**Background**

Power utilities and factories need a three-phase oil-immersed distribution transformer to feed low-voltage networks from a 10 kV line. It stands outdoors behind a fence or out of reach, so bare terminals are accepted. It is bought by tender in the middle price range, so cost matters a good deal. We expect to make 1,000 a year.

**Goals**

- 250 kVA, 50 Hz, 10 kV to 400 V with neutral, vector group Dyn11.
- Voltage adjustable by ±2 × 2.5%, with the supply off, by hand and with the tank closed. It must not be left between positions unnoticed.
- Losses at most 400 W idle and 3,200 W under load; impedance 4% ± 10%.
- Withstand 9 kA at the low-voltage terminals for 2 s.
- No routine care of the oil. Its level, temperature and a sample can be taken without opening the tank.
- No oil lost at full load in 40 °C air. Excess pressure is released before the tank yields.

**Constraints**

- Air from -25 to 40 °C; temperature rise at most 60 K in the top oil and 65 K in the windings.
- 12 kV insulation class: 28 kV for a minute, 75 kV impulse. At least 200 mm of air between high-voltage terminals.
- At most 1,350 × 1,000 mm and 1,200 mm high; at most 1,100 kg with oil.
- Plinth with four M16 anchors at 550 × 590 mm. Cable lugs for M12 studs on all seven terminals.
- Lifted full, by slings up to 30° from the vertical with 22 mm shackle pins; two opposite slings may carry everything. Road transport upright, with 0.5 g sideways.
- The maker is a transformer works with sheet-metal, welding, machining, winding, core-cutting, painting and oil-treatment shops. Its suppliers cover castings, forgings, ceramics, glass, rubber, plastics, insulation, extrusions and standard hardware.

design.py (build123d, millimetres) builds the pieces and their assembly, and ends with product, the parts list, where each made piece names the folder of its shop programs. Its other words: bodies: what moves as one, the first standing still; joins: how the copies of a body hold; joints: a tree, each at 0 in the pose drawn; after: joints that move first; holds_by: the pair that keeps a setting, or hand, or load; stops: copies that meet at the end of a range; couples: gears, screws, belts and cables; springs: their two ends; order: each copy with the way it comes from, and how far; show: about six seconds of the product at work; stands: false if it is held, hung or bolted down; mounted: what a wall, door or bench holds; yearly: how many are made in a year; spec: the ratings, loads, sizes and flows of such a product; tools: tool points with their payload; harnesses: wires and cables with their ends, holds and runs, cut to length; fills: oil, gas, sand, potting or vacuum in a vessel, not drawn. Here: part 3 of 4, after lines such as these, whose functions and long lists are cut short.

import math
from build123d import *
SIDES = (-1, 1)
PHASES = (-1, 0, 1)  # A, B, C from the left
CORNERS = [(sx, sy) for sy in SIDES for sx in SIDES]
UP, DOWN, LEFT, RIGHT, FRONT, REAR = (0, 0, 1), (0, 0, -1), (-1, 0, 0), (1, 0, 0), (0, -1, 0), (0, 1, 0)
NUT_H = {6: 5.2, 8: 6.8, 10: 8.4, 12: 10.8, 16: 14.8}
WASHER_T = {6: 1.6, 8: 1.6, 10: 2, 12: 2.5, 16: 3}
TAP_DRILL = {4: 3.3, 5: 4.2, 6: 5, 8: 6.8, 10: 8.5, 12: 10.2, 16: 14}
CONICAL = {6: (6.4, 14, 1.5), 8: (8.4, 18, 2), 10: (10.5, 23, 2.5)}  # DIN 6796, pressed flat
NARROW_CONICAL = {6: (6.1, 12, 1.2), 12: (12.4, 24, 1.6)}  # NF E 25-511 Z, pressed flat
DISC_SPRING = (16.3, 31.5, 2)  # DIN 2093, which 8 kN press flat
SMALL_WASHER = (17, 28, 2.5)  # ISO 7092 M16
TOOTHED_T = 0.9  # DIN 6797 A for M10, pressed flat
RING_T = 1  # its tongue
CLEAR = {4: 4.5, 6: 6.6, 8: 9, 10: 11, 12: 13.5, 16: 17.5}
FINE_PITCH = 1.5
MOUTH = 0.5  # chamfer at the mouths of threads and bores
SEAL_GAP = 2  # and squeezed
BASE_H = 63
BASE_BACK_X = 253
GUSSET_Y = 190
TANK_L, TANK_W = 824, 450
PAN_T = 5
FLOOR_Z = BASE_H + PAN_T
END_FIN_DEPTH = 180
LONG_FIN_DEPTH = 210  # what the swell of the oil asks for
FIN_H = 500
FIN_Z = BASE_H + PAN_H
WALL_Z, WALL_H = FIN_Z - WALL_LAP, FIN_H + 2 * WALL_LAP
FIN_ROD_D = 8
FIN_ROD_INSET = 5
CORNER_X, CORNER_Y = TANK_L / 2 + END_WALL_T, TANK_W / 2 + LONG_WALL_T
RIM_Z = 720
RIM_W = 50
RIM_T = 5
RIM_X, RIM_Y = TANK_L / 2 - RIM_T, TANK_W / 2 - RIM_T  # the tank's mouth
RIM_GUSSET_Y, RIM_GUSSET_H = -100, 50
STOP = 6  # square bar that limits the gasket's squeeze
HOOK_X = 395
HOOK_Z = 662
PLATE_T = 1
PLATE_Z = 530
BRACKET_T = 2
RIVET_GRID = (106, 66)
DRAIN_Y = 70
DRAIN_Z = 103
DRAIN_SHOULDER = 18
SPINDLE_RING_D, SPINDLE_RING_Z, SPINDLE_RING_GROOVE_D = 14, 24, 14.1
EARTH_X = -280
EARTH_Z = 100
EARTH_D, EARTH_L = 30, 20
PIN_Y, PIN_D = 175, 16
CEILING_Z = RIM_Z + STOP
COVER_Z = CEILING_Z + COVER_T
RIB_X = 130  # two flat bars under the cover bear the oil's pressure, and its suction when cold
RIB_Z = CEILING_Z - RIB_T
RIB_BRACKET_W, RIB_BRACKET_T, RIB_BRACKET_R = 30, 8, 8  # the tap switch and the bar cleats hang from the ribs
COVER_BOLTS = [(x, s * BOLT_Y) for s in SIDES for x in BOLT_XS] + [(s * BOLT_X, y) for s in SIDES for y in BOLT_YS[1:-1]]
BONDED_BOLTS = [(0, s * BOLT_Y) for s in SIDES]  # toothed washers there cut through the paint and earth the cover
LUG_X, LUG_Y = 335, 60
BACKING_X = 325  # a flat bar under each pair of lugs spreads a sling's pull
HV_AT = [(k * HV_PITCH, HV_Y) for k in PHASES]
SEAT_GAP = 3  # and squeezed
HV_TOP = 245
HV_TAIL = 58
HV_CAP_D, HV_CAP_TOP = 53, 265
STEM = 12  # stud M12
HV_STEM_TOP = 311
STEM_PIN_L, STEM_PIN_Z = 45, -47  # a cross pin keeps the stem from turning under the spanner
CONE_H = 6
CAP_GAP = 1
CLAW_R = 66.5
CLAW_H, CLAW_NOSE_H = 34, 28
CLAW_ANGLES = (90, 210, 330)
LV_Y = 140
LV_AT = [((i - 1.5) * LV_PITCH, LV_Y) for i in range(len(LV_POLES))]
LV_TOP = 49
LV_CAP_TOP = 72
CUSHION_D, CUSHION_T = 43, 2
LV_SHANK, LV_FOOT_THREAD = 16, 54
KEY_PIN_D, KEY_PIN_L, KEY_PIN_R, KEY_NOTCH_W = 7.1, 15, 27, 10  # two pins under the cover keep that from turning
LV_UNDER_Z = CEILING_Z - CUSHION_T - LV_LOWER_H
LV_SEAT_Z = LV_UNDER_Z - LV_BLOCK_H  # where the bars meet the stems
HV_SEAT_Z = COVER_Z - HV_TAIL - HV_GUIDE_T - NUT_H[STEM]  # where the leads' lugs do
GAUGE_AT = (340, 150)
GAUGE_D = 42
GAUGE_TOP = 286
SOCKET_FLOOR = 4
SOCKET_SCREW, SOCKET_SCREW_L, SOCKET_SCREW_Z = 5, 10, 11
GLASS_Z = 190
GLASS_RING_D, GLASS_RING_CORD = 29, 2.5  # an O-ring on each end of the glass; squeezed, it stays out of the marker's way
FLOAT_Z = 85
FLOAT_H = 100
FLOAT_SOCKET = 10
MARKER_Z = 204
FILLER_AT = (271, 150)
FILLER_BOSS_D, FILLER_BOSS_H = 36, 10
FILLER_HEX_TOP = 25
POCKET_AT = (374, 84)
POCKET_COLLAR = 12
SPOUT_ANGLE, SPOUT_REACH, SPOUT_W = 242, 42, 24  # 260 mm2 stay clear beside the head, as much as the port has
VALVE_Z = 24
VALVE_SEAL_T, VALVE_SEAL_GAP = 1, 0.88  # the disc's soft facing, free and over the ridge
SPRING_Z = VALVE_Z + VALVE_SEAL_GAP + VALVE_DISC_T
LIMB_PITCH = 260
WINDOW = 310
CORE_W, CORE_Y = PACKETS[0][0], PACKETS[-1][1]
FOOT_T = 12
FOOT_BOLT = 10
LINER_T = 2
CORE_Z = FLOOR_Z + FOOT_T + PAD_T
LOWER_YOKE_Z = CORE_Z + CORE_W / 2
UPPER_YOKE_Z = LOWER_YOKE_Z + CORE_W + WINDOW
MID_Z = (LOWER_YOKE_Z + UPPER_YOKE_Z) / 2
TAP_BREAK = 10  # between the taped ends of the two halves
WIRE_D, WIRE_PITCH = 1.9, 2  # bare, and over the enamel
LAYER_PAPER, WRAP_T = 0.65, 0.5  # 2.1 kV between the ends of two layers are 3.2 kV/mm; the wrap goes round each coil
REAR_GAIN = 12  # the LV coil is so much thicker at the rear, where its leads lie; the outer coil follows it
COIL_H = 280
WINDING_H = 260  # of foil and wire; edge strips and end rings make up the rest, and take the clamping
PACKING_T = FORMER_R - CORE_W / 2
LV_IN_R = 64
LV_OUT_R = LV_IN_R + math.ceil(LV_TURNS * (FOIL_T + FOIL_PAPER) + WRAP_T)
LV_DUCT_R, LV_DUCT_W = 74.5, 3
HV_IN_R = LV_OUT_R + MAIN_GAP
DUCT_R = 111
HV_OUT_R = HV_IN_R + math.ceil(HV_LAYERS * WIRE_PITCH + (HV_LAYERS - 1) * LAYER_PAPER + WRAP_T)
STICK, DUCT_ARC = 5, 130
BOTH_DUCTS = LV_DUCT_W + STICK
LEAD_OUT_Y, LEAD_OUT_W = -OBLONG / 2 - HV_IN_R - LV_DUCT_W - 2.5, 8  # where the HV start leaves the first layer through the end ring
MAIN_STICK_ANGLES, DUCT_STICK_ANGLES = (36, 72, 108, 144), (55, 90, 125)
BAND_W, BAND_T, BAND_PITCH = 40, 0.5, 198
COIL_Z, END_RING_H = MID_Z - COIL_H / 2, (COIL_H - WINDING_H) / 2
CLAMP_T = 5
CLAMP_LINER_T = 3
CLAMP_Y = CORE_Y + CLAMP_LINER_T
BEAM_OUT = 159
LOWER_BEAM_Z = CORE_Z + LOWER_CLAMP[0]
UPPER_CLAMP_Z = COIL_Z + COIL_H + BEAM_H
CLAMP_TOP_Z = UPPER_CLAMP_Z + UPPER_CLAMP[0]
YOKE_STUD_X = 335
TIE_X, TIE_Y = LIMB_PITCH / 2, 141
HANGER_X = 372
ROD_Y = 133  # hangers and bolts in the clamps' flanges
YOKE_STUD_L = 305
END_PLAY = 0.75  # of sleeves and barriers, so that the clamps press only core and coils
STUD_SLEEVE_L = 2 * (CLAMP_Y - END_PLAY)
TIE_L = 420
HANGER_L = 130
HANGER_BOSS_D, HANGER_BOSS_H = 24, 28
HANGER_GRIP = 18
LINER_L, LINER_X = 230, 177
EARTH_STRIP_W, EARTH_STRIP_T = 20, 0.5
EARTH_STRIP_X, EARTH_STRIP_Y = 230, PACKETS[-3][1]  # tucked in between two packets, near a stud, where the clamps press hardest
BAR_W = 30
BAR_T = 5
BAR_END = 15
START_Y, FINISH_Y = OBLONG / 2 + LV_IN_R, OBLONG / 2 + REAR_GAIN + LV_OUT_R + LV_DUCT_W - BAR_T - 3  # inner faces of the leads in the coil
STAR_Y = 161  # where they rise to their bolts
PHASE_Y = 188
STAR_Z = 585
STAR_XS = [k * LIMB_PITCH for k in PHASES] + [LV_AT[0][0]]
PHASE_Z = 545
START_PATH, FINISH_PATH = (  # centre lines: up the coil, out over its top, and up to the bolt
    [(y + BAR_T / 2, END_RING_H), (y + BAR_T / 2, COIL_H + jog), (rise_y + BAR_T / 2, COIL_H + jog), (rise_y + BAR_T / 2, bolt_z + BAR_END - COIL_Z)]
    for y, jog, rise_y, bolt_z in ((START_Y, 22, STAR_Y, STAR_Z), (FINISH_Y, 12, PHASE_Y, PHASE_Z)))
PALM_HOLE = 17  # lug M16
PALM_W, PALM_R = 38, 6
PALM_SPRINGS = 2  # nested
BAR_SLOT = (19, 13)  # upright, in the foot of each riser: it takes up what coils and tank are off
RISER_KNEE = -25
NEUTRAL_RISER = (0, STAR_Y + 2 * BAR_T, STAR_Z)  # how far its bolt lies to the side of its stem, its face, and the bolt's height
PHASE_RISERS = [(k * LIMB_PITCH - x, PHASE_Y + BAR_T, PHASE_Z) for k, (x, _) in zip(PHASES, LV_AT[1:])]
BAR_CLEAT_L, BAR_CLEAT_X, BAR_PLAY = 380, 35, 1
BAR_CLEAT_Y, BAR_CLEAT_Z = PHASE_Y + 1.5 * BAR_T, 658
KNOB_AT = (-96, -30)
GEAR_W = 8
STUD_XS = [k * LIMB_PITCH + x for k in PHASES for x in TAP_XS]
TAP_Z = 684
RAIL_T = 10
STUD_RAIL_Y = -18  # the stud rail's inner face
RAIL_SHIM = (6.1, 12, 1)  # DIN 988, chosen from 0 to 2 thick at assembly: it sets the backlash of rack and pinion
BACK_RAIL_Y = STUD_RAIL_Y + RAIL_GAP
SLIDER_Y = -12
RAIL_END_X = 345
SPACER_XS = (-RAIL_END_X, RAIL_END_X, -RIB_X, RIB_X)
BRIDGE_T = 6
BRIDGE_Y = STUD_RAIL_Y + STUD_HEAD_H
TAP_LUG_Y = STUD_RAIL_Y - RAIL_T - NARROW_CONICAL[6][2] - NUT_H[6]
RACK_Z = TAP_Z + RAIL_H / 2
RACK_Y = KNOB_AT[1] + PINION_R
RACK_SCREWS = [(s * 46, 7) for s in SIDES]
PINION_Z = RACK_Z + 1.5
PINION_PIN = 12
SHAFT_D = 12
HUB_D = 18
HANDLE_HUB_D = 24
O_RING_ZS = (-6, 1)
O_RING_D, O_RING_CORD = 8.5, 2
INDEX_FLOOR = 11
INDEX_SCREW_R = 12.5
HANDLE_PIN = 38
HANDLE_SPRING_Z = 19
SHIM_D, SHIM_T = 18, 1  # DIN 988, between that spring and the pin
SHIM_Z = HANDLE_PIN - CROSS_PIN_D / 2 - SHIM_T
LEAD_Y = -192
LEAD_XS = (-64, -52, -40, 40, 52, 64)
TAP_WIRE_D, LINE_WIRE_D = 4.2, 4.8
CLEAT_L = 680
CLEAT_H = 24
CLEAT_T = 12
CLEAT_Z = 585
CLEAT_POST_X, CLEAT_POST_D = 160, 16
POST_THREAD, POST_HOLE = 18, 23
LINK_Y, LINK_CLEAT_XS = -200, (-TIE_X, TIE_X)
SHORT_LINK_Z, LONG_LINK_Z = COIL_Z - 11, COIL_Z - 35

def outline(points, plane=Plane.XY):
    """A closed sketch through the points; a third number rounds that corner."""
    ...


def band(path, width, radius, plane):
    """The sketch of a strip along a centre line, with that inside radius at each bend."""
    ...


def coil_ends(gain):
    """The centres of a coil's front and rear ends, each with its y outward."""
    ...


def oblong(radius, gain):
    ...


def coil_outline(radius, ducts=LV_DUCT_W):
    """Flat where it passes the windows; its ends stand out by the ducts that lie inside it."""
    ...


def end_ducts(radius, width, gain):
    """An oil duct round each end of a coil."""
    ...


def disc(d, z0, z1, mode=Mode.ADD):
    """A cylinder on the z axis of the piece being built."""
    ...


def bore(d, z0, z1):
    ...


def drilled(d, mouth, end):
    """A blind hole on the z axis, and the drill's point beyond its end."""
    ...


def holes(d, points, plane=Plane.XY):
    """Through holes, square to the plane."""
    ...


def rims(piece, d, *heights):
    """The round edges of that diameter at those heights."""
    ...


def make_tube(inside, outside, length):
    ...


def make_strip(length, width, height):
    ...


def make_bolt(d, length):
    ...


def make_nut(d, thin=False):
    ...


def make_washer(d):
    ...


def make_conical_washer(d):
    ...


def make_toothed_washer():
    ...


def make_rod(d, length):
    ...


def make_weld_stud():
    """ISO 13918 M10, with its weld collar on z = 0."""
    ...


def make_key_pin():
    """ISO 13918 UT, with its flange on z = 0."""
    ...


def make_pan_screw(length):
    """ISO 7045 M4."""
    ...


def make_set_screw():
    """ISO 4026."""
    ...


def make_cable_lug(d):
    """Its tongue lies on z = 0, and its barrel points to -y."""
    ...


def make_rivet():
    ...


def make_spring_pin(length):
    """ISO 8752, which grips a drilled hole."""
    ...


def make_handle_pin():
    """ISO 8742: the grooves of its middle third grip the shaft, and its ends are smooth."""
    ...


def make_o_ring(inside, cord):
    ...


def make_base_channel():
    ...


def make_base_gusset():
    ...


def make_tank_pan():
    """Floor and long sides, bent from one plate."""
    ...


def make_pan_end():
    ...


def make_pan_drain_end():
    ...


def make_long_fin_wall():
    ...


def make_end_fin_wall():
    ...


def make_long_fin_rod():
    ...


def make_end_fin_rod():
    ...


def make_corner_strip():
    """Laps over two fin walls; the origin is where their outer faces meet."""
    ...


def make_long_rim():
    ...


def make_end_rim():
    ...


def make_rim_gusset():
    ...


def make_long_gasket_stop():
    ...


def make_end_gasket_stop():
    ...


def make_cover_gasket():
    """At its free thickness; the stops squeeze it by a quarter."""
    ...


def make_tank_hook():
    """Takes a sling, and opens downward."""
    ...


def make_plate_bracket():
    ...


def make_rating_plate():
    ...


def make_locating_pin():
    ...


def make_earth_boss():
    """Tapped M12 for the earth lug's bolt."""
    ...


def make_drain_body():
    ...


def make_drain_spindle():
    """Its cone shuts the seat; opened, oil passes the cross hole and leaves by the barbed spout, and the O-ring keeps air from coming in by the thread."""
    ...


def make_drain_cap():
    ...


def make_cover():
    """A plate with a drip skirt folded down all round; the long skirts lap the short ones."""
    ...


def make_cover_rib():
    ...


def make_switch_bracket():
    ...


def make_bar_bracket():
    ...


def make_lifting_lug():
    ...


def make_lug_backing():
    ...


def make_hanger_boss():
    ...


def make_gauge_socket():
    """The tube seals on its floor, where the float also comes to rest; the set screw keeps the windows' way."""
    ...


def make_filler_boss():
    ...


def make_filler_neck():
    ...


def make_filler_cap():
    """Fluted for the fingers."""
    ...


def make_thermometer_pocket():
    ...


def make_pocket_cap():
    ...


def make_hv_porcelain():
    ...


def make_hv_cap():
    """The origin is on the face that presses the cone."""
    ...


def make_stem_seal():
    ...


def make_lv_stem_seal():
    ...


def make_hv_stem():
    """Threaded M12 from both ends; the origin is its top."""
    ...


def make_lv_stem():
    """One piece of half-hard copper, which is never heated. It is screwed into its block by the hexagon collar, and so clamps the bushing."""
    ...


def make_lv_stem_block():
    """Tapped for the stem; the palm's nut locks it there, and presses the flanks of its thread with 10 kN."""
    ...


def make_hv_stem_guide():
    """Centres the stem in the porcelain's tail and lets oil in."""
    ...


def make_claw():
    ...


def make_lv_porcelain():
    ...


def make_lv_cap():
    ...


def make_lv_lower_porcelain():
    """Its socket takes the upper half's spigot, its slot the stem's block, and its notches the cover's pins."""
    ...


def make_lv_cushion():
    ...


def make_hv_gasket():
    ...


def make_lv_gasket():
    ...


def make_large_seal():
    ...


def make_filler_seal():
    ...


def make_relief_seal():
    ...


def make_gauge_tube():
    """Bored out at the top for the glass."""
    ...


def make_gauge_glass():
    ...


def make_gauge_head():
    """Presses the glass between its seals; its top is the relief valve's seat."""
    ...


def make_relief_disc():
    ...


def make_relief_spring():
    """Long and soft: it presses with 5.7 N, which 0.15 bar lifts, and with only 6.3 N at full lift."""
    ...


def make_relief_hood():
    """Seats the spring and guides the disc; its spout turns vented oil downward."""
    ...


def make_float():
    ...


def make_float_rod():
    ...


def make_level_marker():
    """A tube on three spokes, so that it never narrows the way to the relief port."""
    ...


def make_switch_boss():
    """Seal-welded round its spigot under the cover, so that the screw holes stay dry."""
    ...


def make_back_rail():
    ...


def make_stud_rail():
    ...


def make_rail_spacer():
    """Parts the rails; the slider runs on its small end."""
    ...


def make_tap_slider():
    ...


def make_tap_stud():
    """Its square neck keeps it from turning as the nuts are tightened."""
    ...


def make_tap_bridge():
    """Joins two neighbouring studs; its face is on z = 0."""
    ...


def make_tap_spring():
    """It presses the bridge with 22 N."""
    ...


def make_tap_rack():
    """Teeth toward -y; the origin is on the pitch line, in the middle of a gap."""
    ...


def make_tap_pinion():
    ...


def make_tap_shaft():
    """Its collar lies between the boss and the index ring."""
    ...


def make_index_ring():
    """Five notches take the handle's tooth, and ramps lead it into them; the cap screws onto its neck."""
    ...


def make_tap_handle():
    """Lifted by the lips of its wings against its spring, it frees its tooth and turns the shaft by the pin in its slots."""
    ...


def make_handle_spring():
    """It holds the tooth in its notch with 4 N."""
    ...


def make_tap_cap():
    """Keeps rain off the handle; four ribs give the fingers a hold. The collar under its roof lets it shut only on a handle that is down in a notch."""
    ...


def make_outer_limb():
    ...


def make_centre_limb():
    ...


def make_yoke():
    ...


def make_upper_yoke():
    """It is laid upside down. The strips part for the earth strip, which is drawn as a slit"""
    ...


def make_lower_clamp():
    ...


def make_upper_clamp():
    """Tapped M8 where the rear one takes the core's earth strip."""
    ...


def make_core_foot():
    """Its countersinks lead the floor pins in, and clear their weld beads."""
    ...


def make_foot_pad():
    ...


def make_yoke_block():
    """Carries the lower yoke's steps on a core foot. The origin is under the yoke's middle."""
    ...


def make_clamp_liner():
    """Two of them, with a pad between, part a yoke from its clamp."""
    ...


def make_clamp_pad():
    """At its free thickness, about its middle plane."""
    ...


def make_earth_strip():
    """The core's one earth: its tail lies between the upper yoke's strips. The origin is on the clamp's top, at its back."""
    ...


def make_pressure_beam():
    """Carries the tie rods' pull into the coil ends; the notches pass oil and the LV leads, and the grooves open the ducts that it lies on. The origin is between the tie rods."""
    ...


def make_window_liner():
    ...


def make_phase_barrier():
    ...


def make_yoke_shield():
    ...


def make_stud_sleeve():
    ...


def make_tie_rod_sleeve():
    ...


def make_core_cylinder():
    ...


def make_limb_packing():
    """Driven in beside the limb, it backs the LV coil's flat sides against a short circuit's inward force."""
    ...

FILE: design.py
def lv_section():
    """The first turn bridges the start lead; the finish lead lies on the last, padded with crepe paper under the wrap."""
    drop, slope, padding = 18, 40, 2
    with BuildSketch() as sketch:
        add(coil_outline(LV_OUT_R))
        add(oblong(LV_IN_R, 0) + end_ducts(LV_DUCT_R, LV_DUCT_W, REAR_GAIN / 2), mode=Mode.SUBTRACT)
        with Locations((0, START_Y + BAR_T)):
            Trapezoid(BAR_W + 2 * drop / math.tan(math.radians(slope)), drop, slope, align=(Align.CENTER, Align.MAX), mode=Mode.SUBTRACT)
        with Locations((0, FINISH_Y + BAR_T / 2)):
            Rectangle(BAR_W + 2 * padding, BAR_T, mode=Mode.SUBTRACT)
    return sketch.sketch


def make_lv_coil():
    with BuildPart() as piece:
        extrude(lv_section(), WINDING_H)
    return piece.part


def make_lv_edge_strip():
    """Pressboard as thick as the foil, wound in beside each edge of it between the turns of paper, which have the coil's full height."""
    with BuildPart() as piece:
        extrude(lv_section(), END_RING_H)
    return piece.part


def make_main_cylinder():
    with BuildPart() as piece:
        extrude(coil_outline(HV_IN_R - STICK) - coil_outline(LV_OUT_R + STICK), COIL_H)
    return piece.part


def hv_section():
    return coil_outline(HV_OUT_R, BOTH_DUCTS) - coil_outline(HV_IN_R) - end_ducts(DUCT_R, STICK, REAR_GAIN)


def make_hv_coil():
    """Wire and layer paper; the groove is the break between the two halves of the tap layer."""
    with BuildPart() as piece:
        extrude(hv_section(), WINDING_H)
        with BuildSketch(Plane.XY.offset(WINDING_H / 2)):
            Rectangle(LIMB_PITCH, TANK_W)
            add(coil_outline(HV_OUT_R - WRAP_T - WIRE_PITCH, BOTH_DUCTS), mode=Mode.SUBTRACT)
        extrude(amount=TAP_BREAK / 2, both=True, mode=Mode.SUBTRACT)
    return piece.part


def make_end_ring():
    """The lower one passes the HV start through its notch."""
    with BuildPart() as piece:
        with BuildSketch():
            add(hv_section())
            with Locations((0, LEAD_OUT_Y + LEAD_OUT_W / 2)):
                SlotCenterToCenter(LEAD_OUT_W, LEAD_OUT_W, rotation=90, mode=Mode.SUBTRACT)
        extrude(amount=END_RING_H)
    return piece.part


def make_duct_stick():
    return make_strip(STICK, STICK, COIL_H)


def make_lv_duct_stick():
    return make_strip(LV_DUCT_W, STICK, COIL_H)


def make_coil_band():
    """Resin-glass tape, which shrinks onto the last layer as it cures."""
    with BuildPart() as piece:
        extrude(coil_outline(HV_OUT_R + BAND_T, BOTH_DUCTS) - coil_outline(HV_OUT_R, BOTH_DUCTS), BAND_W)
    return piece.part


# LV leads and bars: leads and star bar have the bar end 30 (hole 11, 15 from the end), and each riser a slot there


def coil_lead(path):
    """Welded across the foil's end. The origin is the coil's."""
    with BuildPart() as piece:
        extrude(band(path, BAR_T, BAR_T, Plane.YZ), BAR_W / 2, both=True)
        holes(CLEAR[10], [(0, path[-1][1] - BAR_END)], Plane.XZ)
    return piece.part


def make_lv_start_lead():
    return coil_lead(START_PATH)


def make_lv_finish_lead():
    return coil_lead(FINISH_PATH)


def make_star_bar():
    with BuildPart() as piece:
        with BuildSketch(Plane.XZ):
            Rectangle(2 * (LIMB_PITCH + BAR_END), BAR_W)
        extrude(amount=BAR_T, dir=REAR)
        holes(CLEAR[10], [(x, 0) for x in STAR_XS], Plane.XZ)
    return piece.part


def riser_path(shift, low):
    return [(shift, low - BAR_END), *([(shift, low + 40), (0, RISER_KNEE - 30)] if shift else []), (0, RISER_KNEE)]


def riser(shift, face_y, bolt_z):
    """From a bolt, shift to the side, up to a palm on an LV stem. The origin is on the stem, on top of the palm."""
    y, low = face_y - LV_Y + BAR_T / 2, bolt_z - LV_SEAT_Z
    with BuildPart() as piece:
        extrude(band([(-BAR_END, -BAR_T / 2), (y, -BAR_T / 2), (y, RISER_KNEE)], BAR_T, BAR_T, Plane.YZ), BAR_W / 2, both=True)
        extrude(band(riser_path(shift, low), BAR_W, BAR_T, Plane.XZ.offset(-y)), BAR_T / 2, both=True)
        with BuildSketch():
            RectangleRounded(PALM_W, PALM_W, PALM_R)
        extrude(amount=-BAR_T)
        Hole(PALM_HOLE / 2)
        with BuildSketch(Plane.XZ.offset(-y)), Locations((shift, low)):
            SlotOverall(*BAR_SLOT, rotation=90)
        extrude(amount=BAR_T, both=True, mode=Mode.SUBTRACT)
    return piece.part


def make_phase_bar_a():
    return riser(*PHASE_RISERS[0])


def make_phase_bar_b():
    return riser(*PHASE_RISERS[1])


def make_phase_bar_c():
    return riser(*PHASE_RISERS[2])


def make_neutral_bar():
    return riser(*NEUTRAL_RISER)


def make_bar_cleat():
    """Two of them, face to face, brace the phase bars against a short circuit."""
    with BuildPart() as piece:
        with BuildSketch(Plane.XZ), Locations((BAR_CLEAT_X, 0)):
            Rectangle(BAR_CLEAT_L, CLEAT_H)
        extrude(amount=CLEAT_T, dir=REAR)
        with BuildSketch(), Locations([(x, 0) for x, _ in LV_AT[1:]]):
            Rectangle(BAR_W + BAR_PLAY, BAR_T)
        extrude(amount=CLEAT_H / 2, both=True, mode=Mode.SUBTRACT)
        holes(CLEAR[8], [(s * RIB_X, 0) for s in SIDES], Plane.XZ)
    return piece.part


# HV lead supports


def make_lead_cleat():
    """Two of them, face to face, grip the line and tap leads."""
    with BuildPart() as piece:
        with BuildSketch(Plane.XZ):
            Rectangle(CLEAT_L, CLEAT_H)
        extrude(amount=CLEAT_T, dir=REAR)
        holes(TAP_WIRE_D, [(k * LIMB_PITCH + x, 0) for k in PHASES for x in LEAD_XS])
        holes(LINE_WIRE_D, [(x, 0) for x, _ in HV_AT])
        holes(CLEAR[8], [(s * CLEAT_POST_X, 0) for s in SIDES], Plane.XZ)
    return piece.part


def make_cleat_post():
    """Welded to the front upper clamp, and tapped M8."""
    length = -LEAD_Y - CLEAT_T - CLAMP_Y - CLAMP_T
    with BuildPart() as piece:
        disc(CLEAT_POST_D, 0, length)
        bore(8, length - POST_THREAD, length)
        drilled(TAP_DRILL[8], length, length - POST_HOLE)
        chamfer(rims(piece, 8, length) + rims(piece, CLEAT_POST_D, length), MOUTH)
    return piece.part


def make_link_cleat():
    """Holds two delta links apart, and off the lower clamp. The origin is on the lower link."""
    edge, reach, upper = 10, -LINK_Y - BEAM_OUT, SHORT_LINK_Z - LONG_LINK_Z
    with BuildPart() as piece:
        extrude(outline([(-edge, -edge), (reach, -edge), (reach, upper + edge), (-edge, upper + edge)], Plane.YZ), edge, both=True)
        holes(TAP_WIRE_D, [(0, 0), (0, upper)], Plane.YZ)
    return piece.part


# Places


def facing(way, x, y, z):
    """A piece's z along way; its x stays along x, or along y where z does."""
    return Plane((x, y, z), x_dir=REAR if way[0] else RIGHT, z_dir=way).location


def at_side(s):
    """Turns what is drawn for the rear or the right to the side s."""
    return Rot(0, 0, 90 - 90 * s)


def at_end(s):
    """Turns what is drawn for the rear to the end s."""
    return Rot(0, 0, -90 * s)


def round_ends(radius, angles, gain):
    return [end * Rot(0, 0, angle) * Pos(radius, 0) for end in coil_ends(gain) for angle in angles]


def on_cover(at, height=0):
    return Pos(*at, COVER_Z + height)


def on_gauge(height=0):
    return on_cover(GAUGE_AT, GAUGE_TOP + height)


def on_drain(distance):
    return facing(LEFT, -TANK_L / 2 - distance, DRAIN_Y, DRAIN_Z)


FIN_ROD_ZS = (FIN_Z + FIN_ROD_INSET, FIN_Z + FIN_H - FIN_ROD_INSET)
PLATE_Y = TANK_W / 2 + LONG_FIN_DEPTH
FLANGE_FACES = ((UP, COVER_Z), (DOWN, RIM_Z - RIM_T))
COVER_HEAD_SEATS, COVER_NUT_SEATS = ([facing(way, *at, z) * Pos(0, 0, TOOTHED_T if at in BONDED_BOLTS else 0) for at in COVER_BOLTS] for way, z in FLANGE_FACES)
CLAWS = [[on_cover(at) * Rot(0, 0, a) * Pos(CLAW_R, 0) for a in CLAW_ANGLES] for at in HV_AT]
ALL_CLAWS = [place for bushing in CLAWS for place in bushing]
COILS = [Pos(k * LIMB_PITCH, 0, COIL_Z) for k in PHASES]
WINDINGS = [coil * Pos(0, 0, END_RING_H) for coil in COILS]
COIL_MARGINS = [coil * Pos(0, 0, z) for z in (0, COIL_H - END_RING_H) for coil in COILS]

INNER_STICKS, OUTER_STICKS = (round_ends(r, (0, 180), REAR_GAIN) + round_ends(r + LV_DUCT_W, MAIN_STICK_ANGLES, REAR_GAIN) for r in (LV_OUT_R + STICK / 2, HV_IN_R - STICK / 2))
STICKS = INNER_STICKS + OUTER_STICKS + round_ends(DUCT_R + STICK / 2, DUCT_STICK_ANGLES, REAR_GAIN)
LV_STICKS = round_ends(LV_DUCT_R + LV_DUCT_W / 2, DUCT_STICK_ANGLES, REAR_GAIN / 2)
YOKE_STUDS = [(s * YOKE_STUD_X, z) for z in (LOWER_YOKE_Z, UPPER_YOKE_Z) for s in SIDES]
YOKE_SEATS = [facing((0, s, 0), x, s * (CLAMP_Y + CLAMP_T), z) for x, z in YOKE_STUDS for s in SIDES]
TIE_SEATS = [facing(way, sx * TIE_X, sy * TIE_Y, z) for way, z in ((DOWN, LOWER_BEAM_Z - CLAMP_T), (UP, UPPER_CLAMP_Z + CLAMP_T)) for sx, sy in CORNERS]
HANGER_SEATS = [facing(way, sx * HANGER_X, sy * ROD_Y, z) for way, z in ((UP, CLAMP_TOP_Z), (DOWN, CLAMP_TOP_Z - CLAMP_T)) for sx, sy in CORNERS]
FOOT_SEATS = [Pos(sx * LIMB_PITCH, sy * ROD_Y, CORE_Z + CLAMP_T) for sx, sy in CORNERS]
BAR_LAPS = [(k * LIMB_PITCH, STAR_Y, STAR_Z) for k in PHASES] + [(LV_AT[0][0], STAR_Y + BAR_T, STAR_Z)] + [(k * LIMB_PITCH, PHASE_Y, PHASE_Z) for k in PHASES]
BAR_HEAD_SEATS = [facing(REAR, x, y + 2 * BAR_T, z) for x, y, z in BAR_LAPS]
BAR_NUT_SEATS = [facing(FRONT, x, y, z) for x, y, z in BAR_LAPS]
PALM_SEATS = [facing(DOWN, *at, LV_SEAT_Z - BAR_T) for at in LV_AT]
RAIL_NUT_SEATS = [facing(REAR, s * RAIL_END_X, BACK_RAIL_Y + RAIL_T, TAP_Z) for s in SIDES]
CLEAT_SEATS = [facing(FRONT, s * CLEAT_POST_X, LEAD_Y - CLEAT_T, CLEAT_Z) for s in SIDES] + [facing(REAR, s * RIB_X, BAR_CLEAT_Y + CLEAT_T, BAR_CLEAT_Z) for s in SIDES]
LINE_LUGS = [facing(DOWN, *at, HV_SEAT_Z) * Rot(0, 0, 180) for at in HV_AT]
TAP_LUGS = [facing(FRONT, x, TAP_LUG_Y, TAP_Z) for x in STUD_XS]
LINE_SEATS = [facing(DOWN, *at, HV_SEAT_Z - RING_T) for at in HV_AT]
TAP_SEATS = [facing(FRONT, x, y, TAP_Z) for y in (STUD_RAIL_Y - RAIL_T, TAP_LUG_Y - RING_T) for x in STUD_XS]
STRIP_SEAT = Pos(EARTH_STRIP_X, ROD_Y, CLAMP_TOP_Z)
EARTH_SEAT = facing(REAR, EARTH_X, TANK_W / 2 + EARTH_L, EARTH_Z)

if __name__ == "__main__":
    nut = {d: make_nut(d) for d in NUT_H}
    washer = {d: make_washer(d) for d in WASHER_T}
    over = {d: Pos(0, 0, t) for d, t in WASHER_T.items()}
    over_conical = {d: Pos(0, 0, sizes[2]) for d, sizes in CONICAL.items()}
    over_narrow = {d: Pos(0, 0, sizes[2]) for d, sizes in NARROW_CONICAL.items()}
    claw = make_claw()

    def copies_at(piece, places):
        return [place * piece for place in places]

    assembly = Compound(children=[
        Pos(0, 0, BASE_H) * make_tank_pan(),  # Tank pan-1
        Pos((TANK_L - PAN_T) / 2, 0, BASE_H) * make_pan_end(),  # Pan end-1
        Pos((PAN_T - TANK_L) / 2, 0, BASE_H) * make_pan_drain_end(),  # Pan drain end-1
        *copies_at(make_base_channel(), [at_side(s) * Pos(BASE_BACK_X, 0) for s in SIDES]),  # Base channel
        *copies_at(make_base_gusset(), [Pos(sx * BASE_BACK_X, sy * GUSSET_Y, BASE_H) * at_side(sx) for sx, sy in CORNERS]),  # Base gusset
        *copies_at(make_locating_pin(), [Pos(sx * LIMB_PITCH, sy * PIN_Y, FLOOR_Z) for sx, sy in CORNERS]),  # Locating pin
        *copies_at(make_long_fin_wall(), [at_side(s) * Pos(0, TANK_W / 2, WALL_Z) for s in SIDES]),  # Long fin wall
        *copies_at(make_end_fin_wall(), [at_end(s) * Pos(0, TANK_L / 2, WALL_Z) for s in SIDES]),  # End fin wall
        *copies_at(make_long_fin_rod(), [at_side(s) * Pos(0, TANK_W / 2 + LONG_FIN_DEPTH + FIN_ROD_D / 2, z) for s in SIDES for z in FIN_ROD_ZS]),  # Long fin rod
        *copies_at(make_end_fin_rod(), [at_end(s) * Pos(0, TANK_L / 2 + END_FIN_DEPTH + FIN_ROD_D / 2, z) for s in SIDES for z in FIN_ROD_ZS]),  # End fin rod
        *copies_at(make_corner_strip(), [Pos(sx * CORNER_X, sy * CORNER_Y, WALL_Z) * Rot(0, 0, math.degrees(math.atan2(sy, sx)) - 45) for sx, sy in CORNERS]),  # Corner strip
        *copies_at(make_long_rim(), [at_side(s) * Pos(0, RIM_Y, RIM_Z) for s in SIDES]),  # Long rim
        *copies_at(make_end_rim(), [at_end(s) * Pos(0, RIM_X, RIM_Z) for s in SIDES]),  # End rim
        Pos(-TANK_L / 2, RIM_GUSSET_Y, RIM_Z - RIM_T) * make_rim_gusset(),  # Rim gusset-1
        *copies_at(make_long_gasket_stop(), [at_side(s) * Pos(0, RIM_Y + RIM_W - STOP / 2, RIM_Z) for s in SIDES]),  # Long gasket stop
        *copies_at(make_end_gasket_stop(), [at_end(s) * Pos(0, RIM_X + RIM_W - STOP / 2, RIM_Z) for s in SIDES]),  # End gasket stop
        *copies_at(make_tank_hook(), [Pos(sx * HOOK_X, sy * TANK_W / 2, HOOK_Z) * at_side(sy) for sx, sy in CORNERS]),  # Tank hook
        facing(REAR, 0, PLATE_Y, PLATE_Z) * make_plate_bracket(),  # Plate bracket-1
        facing(REAR, 0, PLATE_Y + BRACKET_T, PLATE_Z) * make_rating_plate(),  # Rating plate-1
        *copies_at(make_rivet(), [facing(REAR, 0, PLATE_Y + BRACKET_T + PLATE_T, PLATE_Z) * place for place in GridLocations(*RIVET_GRID, 2, 2)]),  # Plate rivet
        facing(REAR, EARTH_X, TANK_W / 2, EARTH_Z) * make_earth_boss(),  # Earth boss-1
        *copies_at(washer[12], [EARTH_SEAT, EARTH_SEAT * over[12]]),  # Earth washer
        EARTH_SEAT * over[12] * over[12] * make_bolt(12, 20),  # Earth bolt-1
        on_drain(0) * make_drain_body(),  # Drain body-1
        on_drain(0) * make_drain_spindle(),  # Drain spindle-1
        on_drain(SPINDLE_RING_Z) * make_o_ring(SPINDLE_RING_D, O_RING_CORD),  # Spindle O-ring-1
        on_drain(DRAIN_SHOULDER + SEAL_GAP) * make_drain_cap(),  # Drain cap-1
        *copies_at(make_large_seal(), [on_drain(DRAIN_SHOULDER + SEAL_GAP / 2), on_cover(GAUGE_AT, SOCKET_FLOOR + SEAL_GAP / 2)]),  # Large seal

        Pos(0, 0, RIM_Z + STOP / 2) * make_cover_gasket(),  # Cover gasket-1
        Pos(0, 0, COVER_Z) * make_cover(),  # Cover-1
        *copies_at(make_cover_rib(), [Pos(s * RIB_X, 0, RIB_Z) for s in SIDES]),  # Cover rib
        *copies_at(make_bolt(10, 35), [seat * over[10] for seat in COVER_HEAD_SEATS]),  # Cover bolt
        *copies_at(make_toothed_washer(), [facing(way, *at, z) for way, z in FLANGE_FACES for at in BONDED_BOLTS]),  # Bonding washer
        *copies_at(washer[10], COVER_HEAD_SEATS + COVER_NUT_SEATS),  # Cover washer
        *copies_at(nut[10], [seat * over[10] for seat in COVER_NUT_SEATS]),  # Cover nut
        *copies_at(make_lifting_lug(), [on_cover((sx * LUG_X, sy * LUG_Y)) for sx, sy in CORNERS]),  # Lifting lug
        *copies_at(make_lug_backing(), [facing(DOWN, s * BACKING_X, 0, CEILING_Z) for s in SIDES]),  # Lug backing
        *copies_at(make_hanger_boss(), [facing(DOWN, sx * HANGER_X, sy * ROD_Y, CEILING_Z) for sx, sy in CORNERS]),  # Hanger boss
        on_cover(FILLER_AT) * make_filler_boss(),  # Filler boss-1
        on_cover(FILLER_AT) * make_filler_neck(),  # Filler neck-1
        on_cover(FILLER_AT, FILLER_HEX_TOP + SEAL_GAP) * make_filler_cap(),  # Filler cap-1
        *copies_at(make_filler_seal(), [on_cover(FILLER_AT, z + SEAL_GAP / 2) for z in (FILLER_BOSS_H, FILLER_HEX_TOP)]),  # Filler seal
        on_cover(POCKET_AT) * make_thermometer_pocket(),  # Thermometer pocket-1
        on_cover(POCKET_AT, POCKET_COLLAR) * make_pocket_cap(),  # Pocket cap-1

        *copies_at(make_hv_gasket(), [on_cover(at, SEAT_GAP / 2) for at in HV_AT]),  # HV gasket
        *copies_at(make_hv_porcelain(), [on_cover(at) for at in HV_AT]),  # HV porcelain
        *copies_at(make_hv_cap(), [on_cover(at, HV_TOP + CAP_GAP) for at in HV_AT]),  # HV cap
        *copies_at(make_hv_stem(), [on_cover(at, HV_STEM_TOP) for at in HV_AT]),  # HV stem
        *copies_at(make_spring_pin(STEM_PIN_L), [on_cover(at) * facing(RIGHT, -STEM_PIN_L / 2, 0, STEM_PIN_Z) for at in HV_AT]),  # Stem pin
        *copies_at(make_hv_stem_guide(), [on_cover(at, -HV_TAIL) for at in HV_AT]),  # HV stem guide
        *copies_at(washer[STEM], [on_cover(at, HV_CAP_TOP) for at in HV_AT]),  # HV washer
        *copies_at(nut[STEM], [Pos(*at, z) for z in (COVER_Z + HV_CAP_TOP + WASHER_T[STEM], HV_SEAT_Z) for at in HV_AT]),  # HV nut
        *copies_at(make_cable_lug(STEM), LINE_LUGS),  # Line lug
        *copies_at(make_tube(*NARROW_CONICAL[STEM]), LINE_SEATS),  # Line spring washer
        *copies_at(make_nut(STEM, thin=True), [seat * over_narrow[STEM] for seat in LINE_SEATS]),  # Line nut
        *copies_at(make_stem_seal(), [on_cover(at, HV_TOP - CONE_H) for at in HV_AT]),  # Stem seal
        *copies_at(claw, CLAWS[0]),  # Yellow claw
        *copies_at(claw, CLAWS[1]),  # Green claw
        *copies_at(claw, CLAWS[2]),  # Red claw
        *copies_at(make_weld_stud(), ALL_CLAWS),  # Claw stud
        *copies_at(washer[10], [place * Pos(0, 0, CLAW_H) for place in ALL_CLAWS]),  # Claw washer
        *copies_at(nut[10], [place * Pos(0, 0, CLAW_H) * over[10] for place in ALL_CLAWS]),  # Claw nut
        *copies_at(make_lv_gasket(), [on_cover(at, SEAT_GAP / 2) for at in LV_AT]),  # LV gasket
        *copies_at(make_lv_porcelain(), [on_cover(at) for at in LV_AT]),  # LV porcelain
        *copies_at(make_lv_stem_seal(), [on_cover(at, LV_TOP - CONE_H) for at in LV_AT]),  # LV stem seal
        *copies_at(make_lv_cap(), [on_cover(at, LV_TOP + CAP_GAP) for at in LV_AT]),  # LV cap
        *copies_at(make_lv_cushion(), [Pos(*at, CEILING_Z - CUSHION_T) for at in LV_AT]),  # LV cushion
        *copies_at(make_lv_lower_porcelain(), [Pos(*at, LV_UNDER_Z) for at in LV_AT]),  # LV lower porcelain
        *copies_at(make_lv_stem(), [on_cover(at) * Rot(0, 0, 90) for at in LV_AT]),  # LV stem
        *copies_at(make_lv_stem_block(), [Pos(*at, LV_SEAT_Z) for at in LV_AT]),  # LV stem block
        *copies_at(make_key_pin(), [facing(DOWN, x, y + s * KEY_PIN_R, CEILING_Z) for x, y in LV_AT for s in SIDES]),  # Key pin
        *copies_at(make_tube(*SMALL_WASHER), [on_cover(at, LV_CAP_TOP) for at in LV_AT]),  # LV washer
        *copies_at(make_tube(*DISC_SPRING), [seat * Pos(0, 0, i * DISC_SPRING[2]) for i in range(PALM_SPRINGS) for seat in PALM_SEATS]),  # Palm spring washer
        *copies_at(nut[LV_SHANK], [seat * Pos(0, 0, PALM_SPRINGS * DISC_SPRING[2]) for seat in PALM_SEATS]),  # LV nut

        on_cover(GAUGE_AT) * make_gauge_socket(),  # Gauge socket-1
        on_cover(GAUGE_AT) * make_gauge_tube(),  # Gauge tube-1
        on_cover(GAUGE_AT) * facing(REAR, 0, GAUGE_D / 2 + SOCKET_SCREW_L, SOCKET_SCREW_Z) * make_set_screw(),  # Socket screw-1
        on_cover(GAUGE_AT, GLASS_Z + SEAL_GAP) * make_gauge_glass(),  # Gauge glass-1
        *copies_at(make_o_ring(GLASS_RING_D, GLASS_RING_CORD), [on_cover(GAUGE_AT, z) for z in (GLASS_Z + SEAL_GAP / 2, GAUGE_TOP - SEAL_GAP / 2)]),  # Glass seal
        on_gauge() * make_gauge_head(),  # Gauge head-1
        on_cover(GAUGE_AT, FLOAT_Z) * make_float(),  # Float-1
        on_cover(GAUGE_AT, FLOAT_Z + FLOAT_H - FLOAT_SOCKET) * make_float_rod(),  # Float rod-1
        on_cover(GAUGE_AT, MARKER_Z) * make_level_marker(),  # Level marker-1
        on_gauge(VALVE_Z + VALVE_SEAL_GAP - VALVE_SEAL_T / 2) * make_relief_seal(),  # Relief seal-1
        on_gauge() * make_relief_disc(),  # Relief disc-1
        on_gauge(SPRING_Z) * make_relief_spring(),  # Relief spring-1
        on_gauge() * Rot(0, 0, SPOUT_ANGLE) * make_relief_hood(),  # Relief hood-1

        on_cover(KNOB_AT) * make_switch_boss(),  # Switch boss-1
        on_cover(KNOB_AT) * make_tap_shaft(),  # Tap shaft-1
        *copies_at(make_o_ring(O_RING_D, O_RING_CORD), [on_cover(KNOB_AT, z) for z in O_RING_ZS]),  # Shaft O-ring
        on_cover(KNOB_AT) * make_index_ring(),  # Index ring-1
        *copies_at(make_pan_screw(10), [on_cover(KNOB_AT, INDEX_FLOOR) * Pos(s * INDEX_SCREW_R, 0) for s in SIDES]),  # Index screw
        on_cover(KNOB_AT) * make_tap_handle(),  # Tap handle-1
        on_cover(KNOB_AT, HANDLE_SPRING_Z) * make_handle_spring(),  # Handle spring-1
        on_cover(KNOB_AT, SHIM_Z) * make_tube(SHAFT_D, SHIM_D, SHIM_T),  # Handle shim-1
        on_cover(KNOB_AT) * facing(RIGHT, -HANDLE_HUB_D / 2, 0, HANDLE_PIN) * make_handle_pin(),  # Handle pin-1
        on_cover(KNOB_AT) * make_tap_cap(),  # Tap cap-1
        Pos(*KNOB_AT, PINION_Z) * make_tap_pinion(),  # Tap pinion-1
        Pos(*KNOB_AT, PINION_Z) * facing(RIGHT, -HUB_D / 2, 0, PINION_PIN) * make_spring_pin(HUB_D),  # Cross pin-1
        *copies_at(make_switch_bracket(), [Pos(s * RIB_X, BACK_RAIL_Y + RAIL_T + RAIL_SHIM[2], TAP_Z) for s in SIDES]),  # Switch bracket
        *copies_at(make_tube(*RAIL_SHIM), [facing(REAR, s * RIB_X, BACK_RAIL_Y + RAIL_T, TAP_Z) for s in SIDES]),  # Rail shim
        Pos(0, BACK_RAIL_Y, TAP_Z) * make_back_rail(),  # Back rail-1
        Pos(0, STUD_RAIL_Y - RAIL_T, TAP_Z) * make_stud_rail(),  # Stud rail-1
        *copies_at(make_rail_spacer(), [facing(REAR, x, STUD_RAIL_Y, TAP_Z) for x in SPACER_XS]),  # Rail spacer
        *copies_at(make_bolt(6, 55), [facing(FRONT, x, STUD_RAIL_Y - RAIL_T, TAP_Z) * over_conical[6] for x in SPACER_XS]),  # Rail bolt
        *copies_at(make_conical_washer(6), [facing(FRONT, x, STUD_RAIL_Y - RAIL_T, TAP_Z) for x in SPACER_XS] + RAIL_NUT_SEATS),  # Rail washer
        *copies_at(nut[6], [seat * over_conical[6] for seat in RAIL_NUT_SEATS]),  # Rail nut
        *copies_at(make_tap_stud(), [facing(REAR, x, STUD_RAIL_Y, TAP_Z) for x in STUD_XS]),  # Tap stud
        *copies_at(make_tube(*NARROW_CONICAL[6]), TAP_SEATS),  # Tap washer
        *copies_at(nut[6], [seat * over_narrow[6] for seat in TAP_SEATS]),  # Tap nut
        *copies_at(make_cable_lug(6), TAP_LUGS),  # Tap lug
        Pos(0, SLIDER_Y, TAP_Z) * make_tap_slider(),  # Tap slider-1
        *copies_at(make_tap_bridge(), [facing(REAR, k * LIMB_PITCH, BRIDGE_Y, TAP_Z) for k in PHASES]),  # Tap bridge
        *copies_at(make_tap_spring(), [facing(REAR, k * LIMB_PITCH, BRIDGE_Y + BRIDGE_T, TAP_Z) for k in PHASES]),  # Tap spring
        Pos(KNOB_AT[0], RACK_Y, RACK_Z) * make_tap_rack(),  # Tap rack-1
        *copies_at(make_pan_screw(16), [Pos(KNOB_AT[0] + x, RACK_Y + y, RACK_Z + GEAR_W) for x, y in RACK_SCREWS]),  # Rack screw

        Pos(0, 0, LOWER_YOKE_Z) * make_yoke(),  # Core yoke-1
        facing(DOWN, 0, 0, UPPER_YOKE_Z) * make_upper_yoke(),  # Core upper yoke-1
        *copies_at(make_outer_limb(), [at_side(s) * Pos(LIMB_PITCH, 0, MID_Z) for s in SIDES]),  # Core outer limb
        Pos(0, 0, MID_Z) * make_centre_limb(),  # Core centre limb-1
        *copies_at(make_core_foot(), [Pos(s * LIMB_PITCH, 0, FLOOR_Z) for s in SIDES]),  # Core foot
        *copies_at(make_foot_pad(), [Pos(s * LIMB_PITCH, 0, FLOOR_Z + FOOT_T) for s in SIDES]),  # Foot pad
        *copies_at(make_yoke_block(), [Pos(sx * LIMB_PITCH, 0, CORE_Z) * at_side(sy) for sx, sy in CORNERS]),  # Yoke block
        *copies_at(make_conical_washer(FOOT_BOLT), FOOT_SEATS),  # Foot washer
        *copies_at(make_bolt(FOOT_BOLT, 20), [seat * over_conical[FOOT_BOLT] for seat in FOOT_SEATS]),  # Foot bolt
        *copies_at(make_lower_clamp(), [at_side(s) * Pos(0, CLAMP_Y, CORE_Z) for s in SIDES]),  # Lower clamp
        *copies_at(make_upper_clamp(), [at_side(s) * Pos(0, CLAMP_Y, UPPER_CLAMP_Z) for s in SIDES]),  # Upper clamp
        *copies_at(make_clamp_liner(), [at_side(sy) * Pos(sx * LINER_X, CORE_Y, z) for z in (LOWER_YOKE_Z, UPPER_YOKE_Z) for sx, sy in CORNERS]),  # Clamp liner
        *copies_at(make_clamp_pad(), [Pos(0, s * (CORE_Y + CLAMP_LINER_T / 2), z) for z in (LOWER_YOKE_Z, UPPER_YOKE_Z) for s in SIDES]),  # Clamp pad
        *copies_at(make_rod(16, YOKE_STUD_L), [facing(FRONT, x, -YOKE_STUD_L / 2, z) for x, z in YOKE_STUDS]),  # Yoke stud
        *copies_at(make_stud_sleeve(), [facing(FRONT, x, STUD_SLEEVE_L / 2, z) for x, z in YOKE_STUDS]),  # Stud sleeve
        *copies_at(washer[16], YOKE_SEATS),  # Yoke washer
        *copies_at(nut[16], [seat * over[16] * Pos(0, 0, z) for z in (0, NUT_H[16]) for seat in YOKE_SEATS]),  # Yoke nut
        *copies_at(make_pressure_beam(), [at_side(s) * Pos(0, TIE_Y, z) * Rot(0, turn, 0) for z, turn in ((LOWER_BEAM_Z, 0), (UPPER_CLAMP_Z, 180)) for s in SIDES]),  # Pressure beam
        *copies_at(make_rod(12, TIE_L), [Pos(sx * TIE_X, sy * TIE_Y, MID_Z + TIE_L / 2) for sx, sy in CORNERS]),  # Tie rod
        *copies_at(make_tie_rod_sleeve(), [Pos(sx * TIE_X, sy * TIE_Y, COIL_Z + END_PLAY) for sx, sy in CORNERS]),  # Tie rod sleeve
        *copies_at(washer[12], TIE_SEATS),  # Tie washer
        *copies_at(nut[12], [seat * over[12] * Pos(0, 0, z) for z in (0, NUT_H[12]) for seat in TIE_SEATS]),  # Tie nut
        *copies_at(make_rod(12, HANGER_L), [Pos(sx * HANGER_X, sy * ROD_Y, CEILING_Z - HANGER_BOSS_H + HANGER_GRIP) for sx, sy in CORNERS]),  # Hanger rod
        *copies_at(washer[12], HANGER_SEATS),  # Hanger washer
        *copies_at(nut[12], [seat * over[12] for seat in HANGER_SEATS]),  # Hanger nut
        *copies_at(nut[12], [facing(DOWN, sx * HANGER_X, sy * ROD_Y, CEILING_Z - HANGER_BOSS_H) for sx, sy in CORNERS]),  # Hanger lock nut
        Pos(EARTH_STRIP_X, CLAMP_Y, CLAMP_TOP_Z) * make_earth_strip(),  # Earth strip-1
        *copies_at(washer[8], [STRIP_SEAT * Pos(0, 0, z) for z in (0, WASHER_T[8] + EARTH_STRIP_T)]),  # Strip washer
        STRIP_SEAT * Pos(0, 0, 2 * WASHER_T[8] + EARTH_STRIP_T) * make_bolt(8, 20),  # Strip bolt-1
        STRIP_SEAT * facing(DOWN, 0, 0, -CLAMP_T) * nut[8],  # Strip nut-1
        *copies_at(make_window_liner(), [Pos(s * TIE_X, 0, z) for z in (MID_Z - WINDOW / 2, MID_Z + WINDOW / 2 - LINER_T) for s in SIDES]),  # Window liner
        *copies_at(make_phase_barrier(), [Pos(s * TIE_X, 0, MID_Z - WINDOW / 2 + LINER_T) for s in SIDES]),  # Phase barrier
        Pos(0, 0, UPPER_YOKE_Z + CORE_W / 2) * make_yoke_shield(),  # Yoke shield-1

        *copies_at(make_core_cylinder(), COILS),  # Core cylinder
        *copies_at(make_limb_packing(), [coil * Pos(s * (CORE_W + PACKING_T) / 2, 0) for coil in COILS for s in SIDES]),  # Limb packing
        *copies_at(make_lv_coil(), WINDINGS),  # LV coil
        *copies_at(make_lv_edge_strip(), COIL_MARGINS),  # LV edge strip
        *copies_at(make_main_cylinder(), COILS),  # Main cylinder
        *copies_at(make_hv_coil(), WINDINGS),  # HV coil
        *copies_at(make_end_ring(), COIL_MARGINS),  # End ring
        *copies_at(make_duct_stick(), [coil * stick for coil in COILS for stick in STICKS]),  # Duct stick
        *copies_at(make_lv_duct_stick(), [coil * stick for coil in COILS for stick in LV_STICKS]),  # LV duct stick
        *copies_at(make_coil_band(), [coil * Pos(0, 0, (COIL_H + s * BAND_PITCH - BAND_W) / 2) for coil in COILS for s in SIDES]),  # Coil band
        *copies_at(make_lv_start_lead(), COILS),  # LV start lead
        *copies_at(make_lv_finish_lead(), COILS),  # LV finish lead
        Pos(0, STAR_Y + BAR_T, STAR_Z) * make_star_bar(),  # Star bar-1
        Pos(*LV_AT[0], LV_SEAT_Z) * make_neutral_bar(),  # Neutral bar-1
        Pos(*LV_AT[1], LV_SEAT_Z) * make_phase_bar_a(),  # Phase bar a-1
        Pos(*LV_AT[2], LV_SEAT_Z) * make_phase_bar_b(),  # Phase bar b-1
        Pos(*LV_AT[3], LV_SEAT_Z) * make_phase_bar_c(),  # Phase bar c-1
        *copies_at(make_bolt(10, 25), [seat * over_conical[10] for seat in BAR_HEAD_SEATS]),  # Bar bolt
        *copies_at(make_conical_washer(10), BAR_HEAD_SEATS),  # Bar spring washer
        *copies_at(washer[10], BAR_NUT_SEATS),  # Bar washer
        *copies_at(nut[10], [seat * over[10] for seat in BAR_NUT_SEATS]),  # Bar nut

        *copies_at(make_bar_bracket(), [Pos(s * RIB_X, BAR_CLEAT_Y - CLEAT_T - RIB_BRACKET_T, BAR_CLEAT_Z) for s in SIDES]),  # Bar bracket
        *copies_at(make_bar_cleat(), [facing(way, 0, BAR_CLEAT_Y, BAR_CLEAT_Z) for way in (DOWN, UP)]),  # Bar cleat
        *copies_at(make_lead_cleat(), [Pos(0, LEAD_Y, CLEAT_Z) * at_side(-s) for s in SIDES]),  # Lead cleat
        *copies_at(make_cleat_post(), [facing(FRONT, s * CLEAT_POST_X, -CLAMP_Y - CLAMP_T, CLEAT_Z) for s in SIDES]),  # Cleat post
        *copies_at(make_conical_washer(8), CLEAT_SEATS),  # Cleat washer
        *copies_at(make_bolt(8, 40), [seat * over_conical[8] for seat in CLEAT_SEATS]),  # Cleat bolt
        *copies_at(make_link_cleat(), [Pos(x, LINK_Y, LONG_LINK_Z) for x in LINK_CLEAT_XS]),  # Link cleat
    ])


def copies(name, first, last=None):
    """The names of copies 1 to first, or first to last."""
    return [f"{name}-{i}" for i in (range(first, last + 1) if last else range(1, first + 1))]


def share(name, each, i):
    """The copies that belong to coil i."""
    return copies(name, (i - 1) * each + 1, i * each)


def made(material, finish, *names, **words):
    return {name: {"folder": name.lower().replace(" ", "_"), "material": material, "finish": finish, **words} for name in names}


def bought(standard, *names, **words):
    return {name: {"bought": standard, **words} for name in names}


def thread(male, d, z0, z1, pitch=FINE_PITCH):
    return {"male": male, "d": d, "pitch": pitch, "from": [0, 0, z0], "to": [0, 0, z1]}


def joined(how, names, to):
    """Each copy to one other, or pair by pair."""
    return [[a, b, how] for a, b in zip(names, [to] * len(names) if isinstance(to, str) else to)]


def put(names, way=None, travel=None, **words):
    return {"put": [names] if isinstance(names, str) else names, **({"from": way, "travel": travel} if way else {}), **words}


def put_pair(name, ways, travel):
    return [put(f"{name}-{i}", way, travel) for i, way in enumerate(ways, 1)]


def screw_joint(name, at, axis, pitch=FINE_PITCH, **words):
    return {"name": name, "type": "screw", "on": "tank", "moves": name, "at": at, "axis": axis, "pitch": pitch, "range": [0, OFF[name]], "comes_out": True, **words}


def yoke_nut_steps(first):
    """Washer, nut and second nut on the four stud ends of one yoke."""
    layers = (("Yoke washer", first), ("Yoke nut", first), ("Yoke nut", first + len(YOKE_SEATS)))
    return [put(copies(name, n, n + 3)[i::2], way, 120) for name, n in layers for i, way in enumerate((FRONT, REAR))]


def coil_sticks(i):
    """The sticks of coil i: those in the LV coil, those inside and outside the main cylinder, and those in the HV coil."""
    sticks, each = share("Duct stick", len(STICKS), i), len(INNER_STICKS)
    return share("LV duct stick", len(LV_STICKS), i), sticks[:each], sticks[each:2 * each], sticks[2 * each:]


def coil_joins(i):
    """The leads are TIG-welded to the foil. Glue is the cured resin of the dotted paper and the tape, and casein glue on the packings."""
    in_lv, inner, outer, in_hv = coil_sticks(i)
    return [*joined("weld", [f"LV start lead-{i}", f"LV finish lead-{i}"], f"LV coil-{i}"),
            *joined("glue", [f"Core cylinder-{i}", f"LV edge strip-{i}", f"LV edge strip-{i + 3}", *in_lv, *inner], f"LV coil-{i}"),
            *joined("glue", inner + outer, f"Main cylinder-{i}"), *joined("glue", share("Limb packing", 2, i), f"Core cylinder-{i}"),
            *joined("glue", [f"End ring-{i}", f"End ring-{i + 3}", *outer, *in_hv, *share("Coil band", 2, i)], f"HV coil-{i}")]


def coil_steps(i):
    in_lv, inner, outer, in_hv = coil_sticks(i)
    inside_out = (f"Core cylinder-{i}", in_lv, inner, f"Main cylinder-{i}", outer, f"End ring-{i + 3}", f"HV coil-{i}", f"End ring-{i}", in_hv, *share("Coil band", 2, i)[::-1])
    return [put([f"LV start lead-{i}", f"LV finish lead-{i}"]), put(f"LV coil-{i}", DOWN, COIL_H + 20), put([f"LV edge strip-{i}", f"LV edge strip-{i + 3}"], in_place="wound"),
            *[put(names, DOWN, COIL_H + 20) for names in inside_out]]


PAINT, GLAZE, PAPER, WOOD, LAMINATE = "#c9ced3 paint", "#2b1416 plastic", "#b98a52 plastic", "beech", "#8a5a2b plastic"
STEEL, BRASS, NITRILE = "mild steel S235", "brass C360", "rubber NBR"  # 60 Shore A; the relief disc's facing has 40
STAINLESS = {"material": "stainless steel 304", "finish": "stainless steel"}
SPRING_STEEL = {"material": "spring steel", "finish": "blackened steel"}
